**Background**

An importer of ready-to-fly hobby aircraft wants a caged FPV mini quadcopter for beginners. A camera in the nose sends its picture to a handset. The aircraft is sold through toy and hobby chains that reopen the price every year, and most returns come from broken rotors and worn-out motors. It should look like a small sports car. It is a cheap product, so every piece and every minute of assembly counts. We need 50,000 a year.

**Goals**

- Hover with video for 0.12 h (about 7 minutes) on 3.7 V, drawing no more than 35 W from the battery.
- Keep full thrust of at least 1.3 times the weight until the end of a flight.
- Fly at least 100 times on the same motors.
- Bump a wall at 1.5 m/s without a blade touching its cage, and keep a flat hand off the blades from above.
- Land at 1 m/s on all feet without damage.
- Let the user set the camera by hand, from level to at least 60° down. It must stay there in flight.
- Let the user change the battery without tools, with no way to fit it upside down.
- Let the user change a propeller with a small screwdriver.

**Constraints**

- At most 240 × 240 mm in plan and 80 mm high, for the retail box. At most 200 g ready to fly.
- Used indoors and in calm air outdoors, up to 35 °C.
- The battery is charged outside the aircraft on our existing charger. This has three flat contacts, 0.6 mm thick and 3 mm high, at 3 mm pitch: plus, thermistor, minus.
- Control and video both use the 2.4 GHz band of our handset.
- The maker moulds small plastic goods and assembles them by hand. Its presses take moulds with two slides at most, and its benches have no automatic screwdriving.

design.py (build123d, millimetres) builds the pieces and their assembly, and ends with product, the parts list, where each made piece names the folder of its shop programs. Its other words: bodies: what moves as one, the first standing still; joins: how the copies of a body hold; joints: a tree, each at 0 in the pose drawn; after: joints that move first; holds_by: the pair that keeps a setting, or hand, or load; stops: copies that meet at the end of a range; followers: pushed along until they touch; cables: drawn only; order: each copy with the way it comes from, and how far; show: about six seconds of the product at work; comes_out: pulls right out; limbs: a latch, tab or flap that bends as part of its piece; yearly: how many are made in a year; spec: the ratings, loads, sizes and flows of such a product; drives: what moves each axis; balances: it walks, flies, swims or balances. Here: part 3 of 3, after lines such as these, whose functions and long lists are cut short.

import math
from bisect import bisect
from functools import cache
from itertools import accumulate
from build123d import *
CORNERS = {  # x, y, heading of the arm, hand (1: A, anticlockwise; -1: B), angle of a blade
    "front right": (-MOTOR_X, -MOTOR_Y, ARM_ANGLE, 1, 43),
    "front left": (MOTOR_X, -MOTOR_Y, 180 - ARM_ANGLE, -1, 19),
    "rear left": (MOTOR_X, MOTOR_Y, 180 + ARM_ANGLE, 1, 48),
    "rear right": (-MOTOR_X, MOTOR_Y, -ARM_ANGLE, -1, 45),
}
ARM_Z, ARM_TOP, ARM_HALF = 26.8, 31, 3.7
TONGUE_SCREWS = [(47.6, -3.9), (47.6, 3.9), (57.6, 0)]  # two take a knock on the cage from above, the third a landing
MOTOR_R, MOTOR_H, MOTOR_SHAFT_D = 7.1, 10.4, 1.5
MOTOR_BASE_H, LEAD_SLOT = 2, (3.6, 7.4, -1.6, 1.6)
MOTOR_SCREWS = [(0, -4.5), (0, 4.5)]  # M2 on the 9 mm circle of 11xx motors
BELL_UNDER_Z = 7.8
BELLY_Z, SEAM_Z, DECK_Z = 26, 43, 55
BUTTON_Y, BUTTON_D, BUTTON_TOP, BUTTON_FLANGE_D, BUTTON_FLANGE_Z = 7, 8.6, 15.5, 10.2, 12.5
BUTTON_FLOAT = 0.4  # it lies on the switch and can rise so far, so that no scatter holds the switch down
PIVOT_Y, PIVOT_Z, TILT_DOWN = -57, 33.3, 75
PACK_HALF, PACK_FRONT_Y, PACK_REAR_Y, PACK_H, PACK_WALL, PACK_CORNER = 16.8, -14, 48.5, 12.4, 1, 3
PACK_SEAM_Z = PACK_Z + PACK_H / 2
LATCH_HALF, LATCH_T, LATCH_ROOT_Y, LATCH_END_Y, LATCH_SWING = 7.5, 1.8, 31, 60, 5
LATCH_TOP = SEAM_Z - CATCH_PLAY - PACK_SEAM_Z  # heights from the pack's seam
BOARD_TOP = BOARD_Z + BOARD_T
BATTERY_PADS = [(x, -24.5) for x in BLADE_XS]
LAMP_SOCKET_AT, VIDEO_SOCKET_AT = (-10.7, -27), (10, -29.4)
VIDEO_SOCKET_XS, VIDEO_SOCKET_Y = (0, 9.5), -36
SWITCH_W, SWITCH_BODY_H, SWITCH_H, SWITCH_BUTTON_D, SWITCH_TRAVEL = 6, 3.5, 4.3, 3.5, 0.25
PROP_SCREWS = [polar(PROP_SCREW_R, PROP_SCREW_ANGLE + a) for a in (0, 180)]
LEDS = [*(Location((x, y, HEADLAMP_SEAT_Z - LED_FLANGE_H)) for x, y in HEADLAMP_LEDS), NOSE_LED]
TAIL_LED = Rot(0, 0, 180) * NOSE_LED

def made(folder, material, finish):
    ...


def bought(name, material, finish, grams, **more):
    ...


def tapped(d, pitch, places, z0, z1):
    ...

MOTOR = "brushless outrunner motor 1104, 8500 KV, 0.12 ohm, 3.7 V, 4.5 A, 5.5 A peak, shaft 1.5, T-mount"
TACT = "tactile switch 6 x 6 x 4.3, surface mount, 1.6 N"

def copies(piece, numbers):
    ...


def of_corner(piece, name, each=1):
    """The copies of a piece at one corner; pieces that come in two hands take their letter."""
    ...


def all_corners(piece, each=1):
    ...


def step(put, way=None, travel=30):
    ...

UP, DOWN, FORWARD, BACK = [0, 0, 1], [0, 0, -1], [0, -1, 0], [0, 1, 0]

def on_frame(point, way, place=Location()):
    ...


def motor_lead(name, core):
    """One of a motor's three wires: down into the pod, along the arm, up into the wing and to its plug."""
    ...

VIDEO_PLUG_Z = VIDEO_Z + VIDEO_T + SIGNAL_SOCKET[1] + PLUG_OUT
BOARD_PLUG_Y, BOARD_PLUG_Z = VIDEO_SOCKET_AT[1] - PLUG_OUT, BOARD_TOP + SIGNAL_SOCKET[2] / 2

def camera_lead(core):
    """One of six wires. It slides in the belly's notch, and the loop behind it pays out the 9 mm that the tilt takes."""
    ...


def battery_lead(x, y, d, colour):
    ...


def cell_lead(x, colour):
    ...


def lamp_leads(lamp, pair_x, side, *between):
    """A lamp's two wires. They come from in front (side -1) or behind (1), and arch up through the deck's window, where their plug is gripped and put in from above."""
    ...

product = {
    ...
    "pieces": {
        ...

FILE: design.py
        "Foam tape": made("foam_tape", "foam", "grey foam"),
        "Barometer foam": made("barometer_foam", "foam", "black foam"),
        "Main board": made("main_board", "FR4", "green"),
        "Motor base": bought(MOTOR, "aluminium 6061", "black anodised", 0.9, threads=tapped(2, 0.4, MOTOR_SCREWS, 0, MOTOR_BASE_H)),
        "Motor stator": bought(MOTOR, "copper on silicon steel", "copper", 1.9),
        "Motor bearing": bought(MOTOR, "bearing steel", "steel", 0.12),
        "Motor can": bought(MOTOR, "steel and neodymium", "nickel", 1.7),
        "Motor bell": bought(MOTOR, "aluminium and steel", "black anodised", 0.8, threads=tapped(2, 0.4, PROP_SCREWS, MOTOR_H, BELL_UNDER_Z)),
        "Motor screw": {"bought": "ISO7045 M2x3"},  # with a nylon locking patch
        "Propeller screw": bought("pan head screw JIS B 1111 M2 x 7, head 3.5, cross recess, with nylon locking patch", "steel", "blackened steel", 0.21,
                                  threads=[{"male": True, "d": 2, "pitch": 0.4, "from": [0, 0, 0], "to": [0, 0, -7]}]),
        "Arm screw": {"bought": "TAPPING 1.7x8"},
        "Body screw": {"bought": "TAPPING 1.7x6"},
        "Canopy screw": {"bought": "TAPPING 1.7x18"},
        "Fork screw": {"bought": "TAPPING 1.7x8"},
        "Board screw": {"bought": "TAPPING 1.7x12"},
        "Camera screw": {"bought": "TAPPING 1.4x5"},
        "Video screw": {"bought": "TAPPING 1.4x4"},
        "Friction ring": {"bought": "ORING 3x1.5"},
        "Camera module": bought("HD board camera module with lens, 3.3 V 0.3 W", "circuit board, plastic and glass", "black plastic", 0.9),
        "Grommet": bought("silicone damping grommet for a 3.5 hole, 1 mm board", "silicone", "blue rubber", 0.04),
        "Grommet sleeve": bought("tubular rivet DIN 7340 A 2.5 x 0.3 x 3, used as a spacer", "brass", "brass", 0.07),
        "Barometer": bought("pressure sensor BMP280, surface mount", "steel lid on laminate", "tin", 0.01),
        "Switch body": bought(TACT, "pa6", "black plastic", 0.25),
        "Switch button": bought(TACT, "pom", "grey plastic", 0.025),
        "Motor socket": bought("wire-to-board socket, 3 poles, 2 mm pitch, keyed, 6 A", "PA6", "white plastic", 0.2),
        "Motor plug": bought("wire-to-board plug, 3 poles, 2 mm pitch, keyed, 6 A", "PA6", "white plastic", 0.15),
        "Signal socket": bought("wire-to-board socket, 6 poles, 1 mm pitch, keyed, 1 A", "PA6", "white plastic", 0.1),
        "Signal plug": bought("wire-to-board plug, 6 poles, 1 mm pitch, keyed, 1 A", "PA6", "white plastic", 0.06),
        "Lamp socket": bought("wire-to-board socket, 8 poles, 1 mm pitch, top entry, keyed, 1 A", "PA6", "white plastic", 0.13),
        "Lamp plug": bought("wire-to-board plug, 8 poles, 1 mm pitch, keyed, 1 A", "PA6", "white plastic", 0.08),
        "Lamp": bought("white LED 3 mm, 3 V 15 mA, legs cropped", "epoxy", "clear", 0.1),
        "Tail lamp": bought("red LED 3 mm, 2 V 15 mA, legs cropped", "epoxy", "red plastic", 0.1),
        "Video module": bought("2.4 GHz HD video transmitter module with chip aerial, 5 V 0.9 W", "circuit board", "tin", 2),
        "Battery connector": bought("battery blade connector, 3 poles, 3 mm pitch, 25 A, slot flange", "PA6 and brass", "black plastic", 0.8),
        "Cell": bought("lithium polymer pouch cell 803050, 3.7 V, 1200 mAh, 25 C", "foil pouch, lithium polymer", "silver foil", 23),
        "Protection board": bought("1S protection board with thermistor and blade socket, 25 A", "circuit board", "green", 1.2),
    },
    "bodies": {
        "frame": ["Belly-1"],
        **{f"{name} rotor": of_corner("Motor bell", name) + of_corner("Motor can", name) + of_corner("Propeller", name) + of_corner("Propeller screw", name, 2) for name in CORNERS},
        "camera": ["Camera front-1", "Camera back-1", "Camera module-1", *copies("Camera screw", (1, 2))],
        "button": ["Power button-1"],
        "switch": ["Switch button-1"],
        "pack": ["Battery case-1", "Battery lid-1", "Cell-1", "Protection board-1", "Foam tape-1"],
    },
    "joins": [
        *[[*of_corner("Drum", name), *of_corner("Arm", name), "snap"] for name in CORNERS],
        *[[*of_corner("Guard", name), *of_corner("Drum", name), "snap"] for name in CORNERS],
        *[[*of_corner("Arm cover", name), *of_corner("Arm", name), "snap"] for name in CORNERS],
        *[[*of_corner("Foot", name), *of_corner("Arm", name), "press"] for name in CORNERS],  # its barb also locks behind the pod's ring
        *[[copy, "Canopy-1", "glue"] for copy in ("Glazing-1", "Left lens-1", "Right lens-1")],
        *[[copy, "Deck-1", "glue"] for copy in copies("Lamp", (1, 2, 3)) + ["Tail lamp-1"]],
        *[[copy, "Main board-1", "solder"] for copy in all_corners("Motor socket") + ["Signal socket-1", "Lamp socket-1", "Switch body-1", "Barometer-1"]],
        *[[plug, socket_copy, "press"] for plug, socket_copy in zip(all_corners("Motor plug") + ["Lamp plug-1"] + copies("Signal plug", (1, 2, 3)),
                                                                    all_corners("Motor socket") + ["Lamp socket-1", "Signal socket-1", "Video module-1", "Video module-1"])],
        ["Barometer foam-1", "Barometer-1", "glue"],  # open-cell foam, tacked at the lid's rim so that the port stays open
        ["Foam tape-1", "Battery case-1", "glue"], ["Cell-1", "Foam tape-1", "glue"],
        ["Battery lid-1", "Battery case-1", "weld"],  # ultrasonic; the bead that melts into the seam is not drawn
    ],
    "joints": [
        *[{"name": name, "type": "hinge", "on": "frame", "moves": f"{name} rotor", "at": [x, y, ARM_TOP], "axis": UP} for name, (x, y, *_) in CORNERS.items()],
        {"name": "camera tilt", "type": "hinge", "on": "frame", "moves": "camera", "at": [0, PIVOT_Y, PIVOT_Z], "axis": [1, 0, 0], "range": [0, TILT_DOWN],
         "holds_by": ["Friction ring-1", "Camera front-1"]},
        {"name": "power", "type": "slide", "on": "frame", "moves": "button", "at": [0, BUTTON_Y, DECK_Z], "axis": DOWN, "range": [-BUTTON_FLOAT, SWITCH_TRAVEL],
         "holds_by": "hand"},  # a finger presses it, and the switch's dome lifts it again
        {"name": "switch", "type": "slide", "on": "frame", "moves": "switch", "at": [0, BUTTON_Y, BOARD_TOP + SWITCH_H], "axis": DOWN, "range": [0, SWITCH_TRAVEL]},
        {"name": "battery", "type": "slide", "on": "frame", "moves": "pack", "at": [0, 0, PACK_SEAM_Z], "axis": BACK, "range": [0, 66], "comes_out": True, "after": {"latch": LATCH_SWING}},
    ],
    "limbs": [{"name": "latch", "of": "Battery lid-1", "box": [[-LATCH_HALF - 0.5, LATCH_ROOT_Y, PACK_H / 2 + 0.5], [LATCH_HALF + 0.5, LATCH_END_Y + 1, LATCH_TOP + 2]],
               "at": [0, LATCH_ROOT_Y, PACK_SEAM_Z + LATCH_TOP - LATCH_T / 2], "axis": [-1, 0, 0], "range": [0, LATCH_SWING]}],
    "followers": [{"joint": "switch", "between": ["Switch button-1", "Power button-1"], "toward": -1}],
    "stops": [
        {"joint": "camera tilt", "at": 0, "between": ["Camera back-1", "Camera fork-1"]},
        {"joint": "camera tilt", "at": TILT_DOWN, "between": ["Camera front-1", "Camera fork-1"]},
        {"joint": "power", "at": -BUTTON_FLOAT, "between": ["Power button-1", "Canopy-1"]},
        {"joint": "battery", "at": 0, "between": ["Battery case-1", "Belly-1"]},
        {"joint": "latch", "at": LATCH_SWING, "between": ["latch", "Battery case-1"]},
    ],
    # 8500 KV is 1.12 mN m an ampere, less 0.25 A of no-load current. Hover takes 3.7 mN m at 13,500 rpm and 3.55 A, for 42 g a rotor.
    # A motor's circuit has 0.17 ohm (winding 0.12, bridge 0.025, wires and plug 0.025), and the pack 0.035. The throttle is capped at 5.5 A and 17,000 rpm.
    # Full thrust is 267 g while the cell rests above 3.75 V, 264 g at 3.7 V, and 244 g at 3.5 V, where the controller lands.
    "drives": [{"joint": name, "by": of_corner("Motor stator", name) + of_corner("Motor can", name), "rated": 0.0047, "peak": 0.0059, "speed": 102000, "brake": False} for name in CORNERS],
    "balances": True,
    # Rail VBAT: the cell through its protection board and the blade connector, 3.7 V, 10 A in hover, 22.6 A for moments; two 18 AWG leads and the thermistor's lead to J1.
    # The protection board is the main fuse. The pack is charged outside the aircraft, through its blade socket.
    # Rail VSW: VBAT behind the 1.5 A fuse F1 and the power latch Q37, 2.8 to 4.2 V, 0.65 A; it stays on the board and feeds U2 and U6.
    # Rail +5V: step-up converter U2, 5 V from any VSW, 0.29 A: video module, camera and lamps.
    # Rail +3V0: regulator U6, 3 V, 0.06 A: flight controller U1, inertial chip U3, barometer U4, radio U5, speed controllers U11 to U14.
    # Motors: bridges Q1 to Q36 on VBAT, 5.5 A each; three 26 AWG wires through each arm to J2 to J5. No brakes or encoders: U11 to U14 read the back voltage,
    # set the duty from it to hold the cap, and shut the bridge of a jammed rotor within 50 ms.
    # Lamps: three white ones and the red tail lamp by Q39, through J6, two wires each. Video module: +5V and a serial line through J7. Camera: six wires from the video module, with its 3.3 V.
    # Stop: the power button SW1. A long press, or U1's watchdog, drops VSW; the gate resistors then shut the upper half of every bridge, and the cell is unloaded.
    "cables": [
        *[motor_lead(name, core) for name in CORNERS for core in (-1, 0, 1)],
        *[camera_lead(core - 2.5) for core in range(6)],
        *[battery_lead(*at, d, colour) for at, d, colour in zip(BATTERY_PADS, (1.8, 0.8, 1.8), ("red rubber", "white rubber", "black rubber"))],
        cell_lead(-6, "red rubber"), cell_lead(6, "black rubber"),
        *lamp_leads(LEDS[0], -3, -1, ((-16.5, -36.5, 45.3), (1, 1, 0), (0.7, -0.7, 0))),
        *lamp_leads(LEDS[1], 1, -1, ((15, -39.5, 44.6), (-1, 0, 0), (0, 0, -0.7)), ((6, -39.5, 48), (-1, 0, 0.4), (0, 0.7, 0)), ((-4, -36.5, 51.5), (-1, 0.4, 0), (0, 0.7, 0))),
        *lamp_leads(LEDS[2], -1, -1, ((-6, -39, 48), (-1, 0.4, 0), (0, 0.7, 0))),
        *lamp_leads(TAIL_LED, 3, 1, ((LAMP_SOCKET_AT[0] + 3, 28, 51.5), FORWARD, (-1, 0, 0)), ((LAMP_SOCKET_AT[0] + 3, -15, 51.5), FORWARD, (1, 0, 0))),
        # The video module's six wires are drawn as one bundle
        {"d": 1.4, "finish": "black pvc", "through": [on_frame((VIDEO_SOCKET_AT[0], BOARD_PLUG_Y, BOARD_PLUG_Z), FORWARD), on_frame((VIDEO_SOCKET_AT[0], BOARD_PLUG_Y - 4.8, BOARD_PLUG_Z - 4.8), DOWN),
                                                      on_frame((VIDEO_SOCKET_XS[1], VIDEO_SOCKET_Y, VIDEO_PLUG_Z), DOWN)]},
    ],

    "order": [
        step(["Belly-1"]),
        *[{"group": name, "steps": [
            step(of_corner("Arm", name)),
            step([copy for piece in ("Motor base", "Motor stator", "Motor can", "Motor bell") for copy in of_corner(piece, name)] + of_corner("Motor bearing", name, 2), UP),
            step(of_corner("Motor screw", name, 2), DOWN), step(of_corner("Arm cover", name), DOWN), step(of_corner("Foot", name), DOWN)]} for name in CORNERS],
        *[step([f"@{name}"], DOWN, 40) for name in CORNERS],
        step(all_corners("Arm screw", len(TONGUE_SCREWS)), DOWN),
        {"group": "camera", "steps": [
            step(["Camera fork-1"]), {"put": ["Friction ring-1"], "path": [[4, 0, 0], [0, 0, 20]]}, {"put": ["Camera back-1"], "path": [[0, 2.8, 0], [0, 0, 20]]},
            step(["Camera module-1"], FORWARD), step(["Camera front-1"], FORWARD), step(copies("Camera screw", (1, 2)), BACK)]},
        step(["@camera"], DOWN), step(copies("Fork screw", (1, 2)), DOWN),
        step(["Video module-1"], UP), step(copies("Video screw", (1, 2)), UP), step(copies("Signal plug", (2, 3)), UP),
        {"group": "board", "steps": [
            step(["Main board-1"]), step([*all_corners("Motor socket"), "Signal socket-1", "Lamp socket-1", "Barometer-1"], UP), step(["Switch body-1", "Switch button-1"], UP),
            step(["Barometer foam-1"], UP), step(copies("Grommet", (1, 2, 3, 4)), UP), step(copies("Grommet sleeve", (1, 2, 3, 4)), UP),
            step(["Bay roof-1"], DOWN), step(["Battery connector-1"], DOWN)]},  # the connector's three leads are soldered here, in a jig on the bench
        step(["@board"], UP), step(copies("Board screw", (1, 2, 3, 4)), UP),
        *[step(of_corner("Motor plug", name), [math.copysign(1, CORNERS[name][0]), 0, 0], 12) for name in CORNERS],
        step(["Signal plug-1"], FORWARD, 12),
        {"group": "deck", "steps": [step(["Deck-1"]), step(copies("Lamp", (1, 2)), DOWN), {"put": ["Lamp-3"], "path": [[0, 7, 0], [0, 0, -20]]},
                                    {"put": ["Tail lamp-1"], "path": [[0, -7, 0], [0, 0, -20]]}]},
        step(["@deck"], UP, 40), step(copies("Body screw", (1, 2)), DOWN), step(["Lamp plug-1"], UP), step(["Power button-1"], UP, 40),
        {"group": "top", "steps": [step(["Canopy-1"]), step(["Glazing-1", "Left lens-1", "Right lens-1"], DOWN)]},
        step(["@top"], UP, 40), step(copies("Canopy screw", (1, 2, 3, 4)), DOWN, 40),
        step(all_corners("Drum"), UP, 50), step(all_corners("Propeller"), UP), step(all_corners("Propeller screw", 2), UP), step(all_corners("Guard"), UP),
        {"group": "pack", "steps": [step(["Battery case-1"]), step(["Foam tape-1"], UP), step(["Cell-1", "Protection board-1"], UP), step(["Battery lid-1"], UP)]},  # the cell comes wired to its board
        step(["@pack"], BACK, 70),
    ],
    "show": [
        {"move": {"power": SWITCH_TRAVEL}, "seconds": 0.3},
        {"move": {"power": 0}, "light": True, "seconds": 0.3},
        {"move": {name: 720 * CORNERS[name][3] for name in CORNERS}, "seconds": 1.4},
        {"move": {"camera tilt": TILT_DOWN, **{name: 2160 * CORNERS[name][3] for name in CORNERS}}, "seconds": 2, "steady": True},
        {"move": {"camera tilt": 0, **{name: 3600 * CORNERS[name][3] for name in CORNERS}}, "seconds": 2, "steady": True},
    ],
    "spec": {"size": [210, 200, 70], "grams": 160, "volts": 3.7, "watts": 35, "run_hours": 0.12},
}
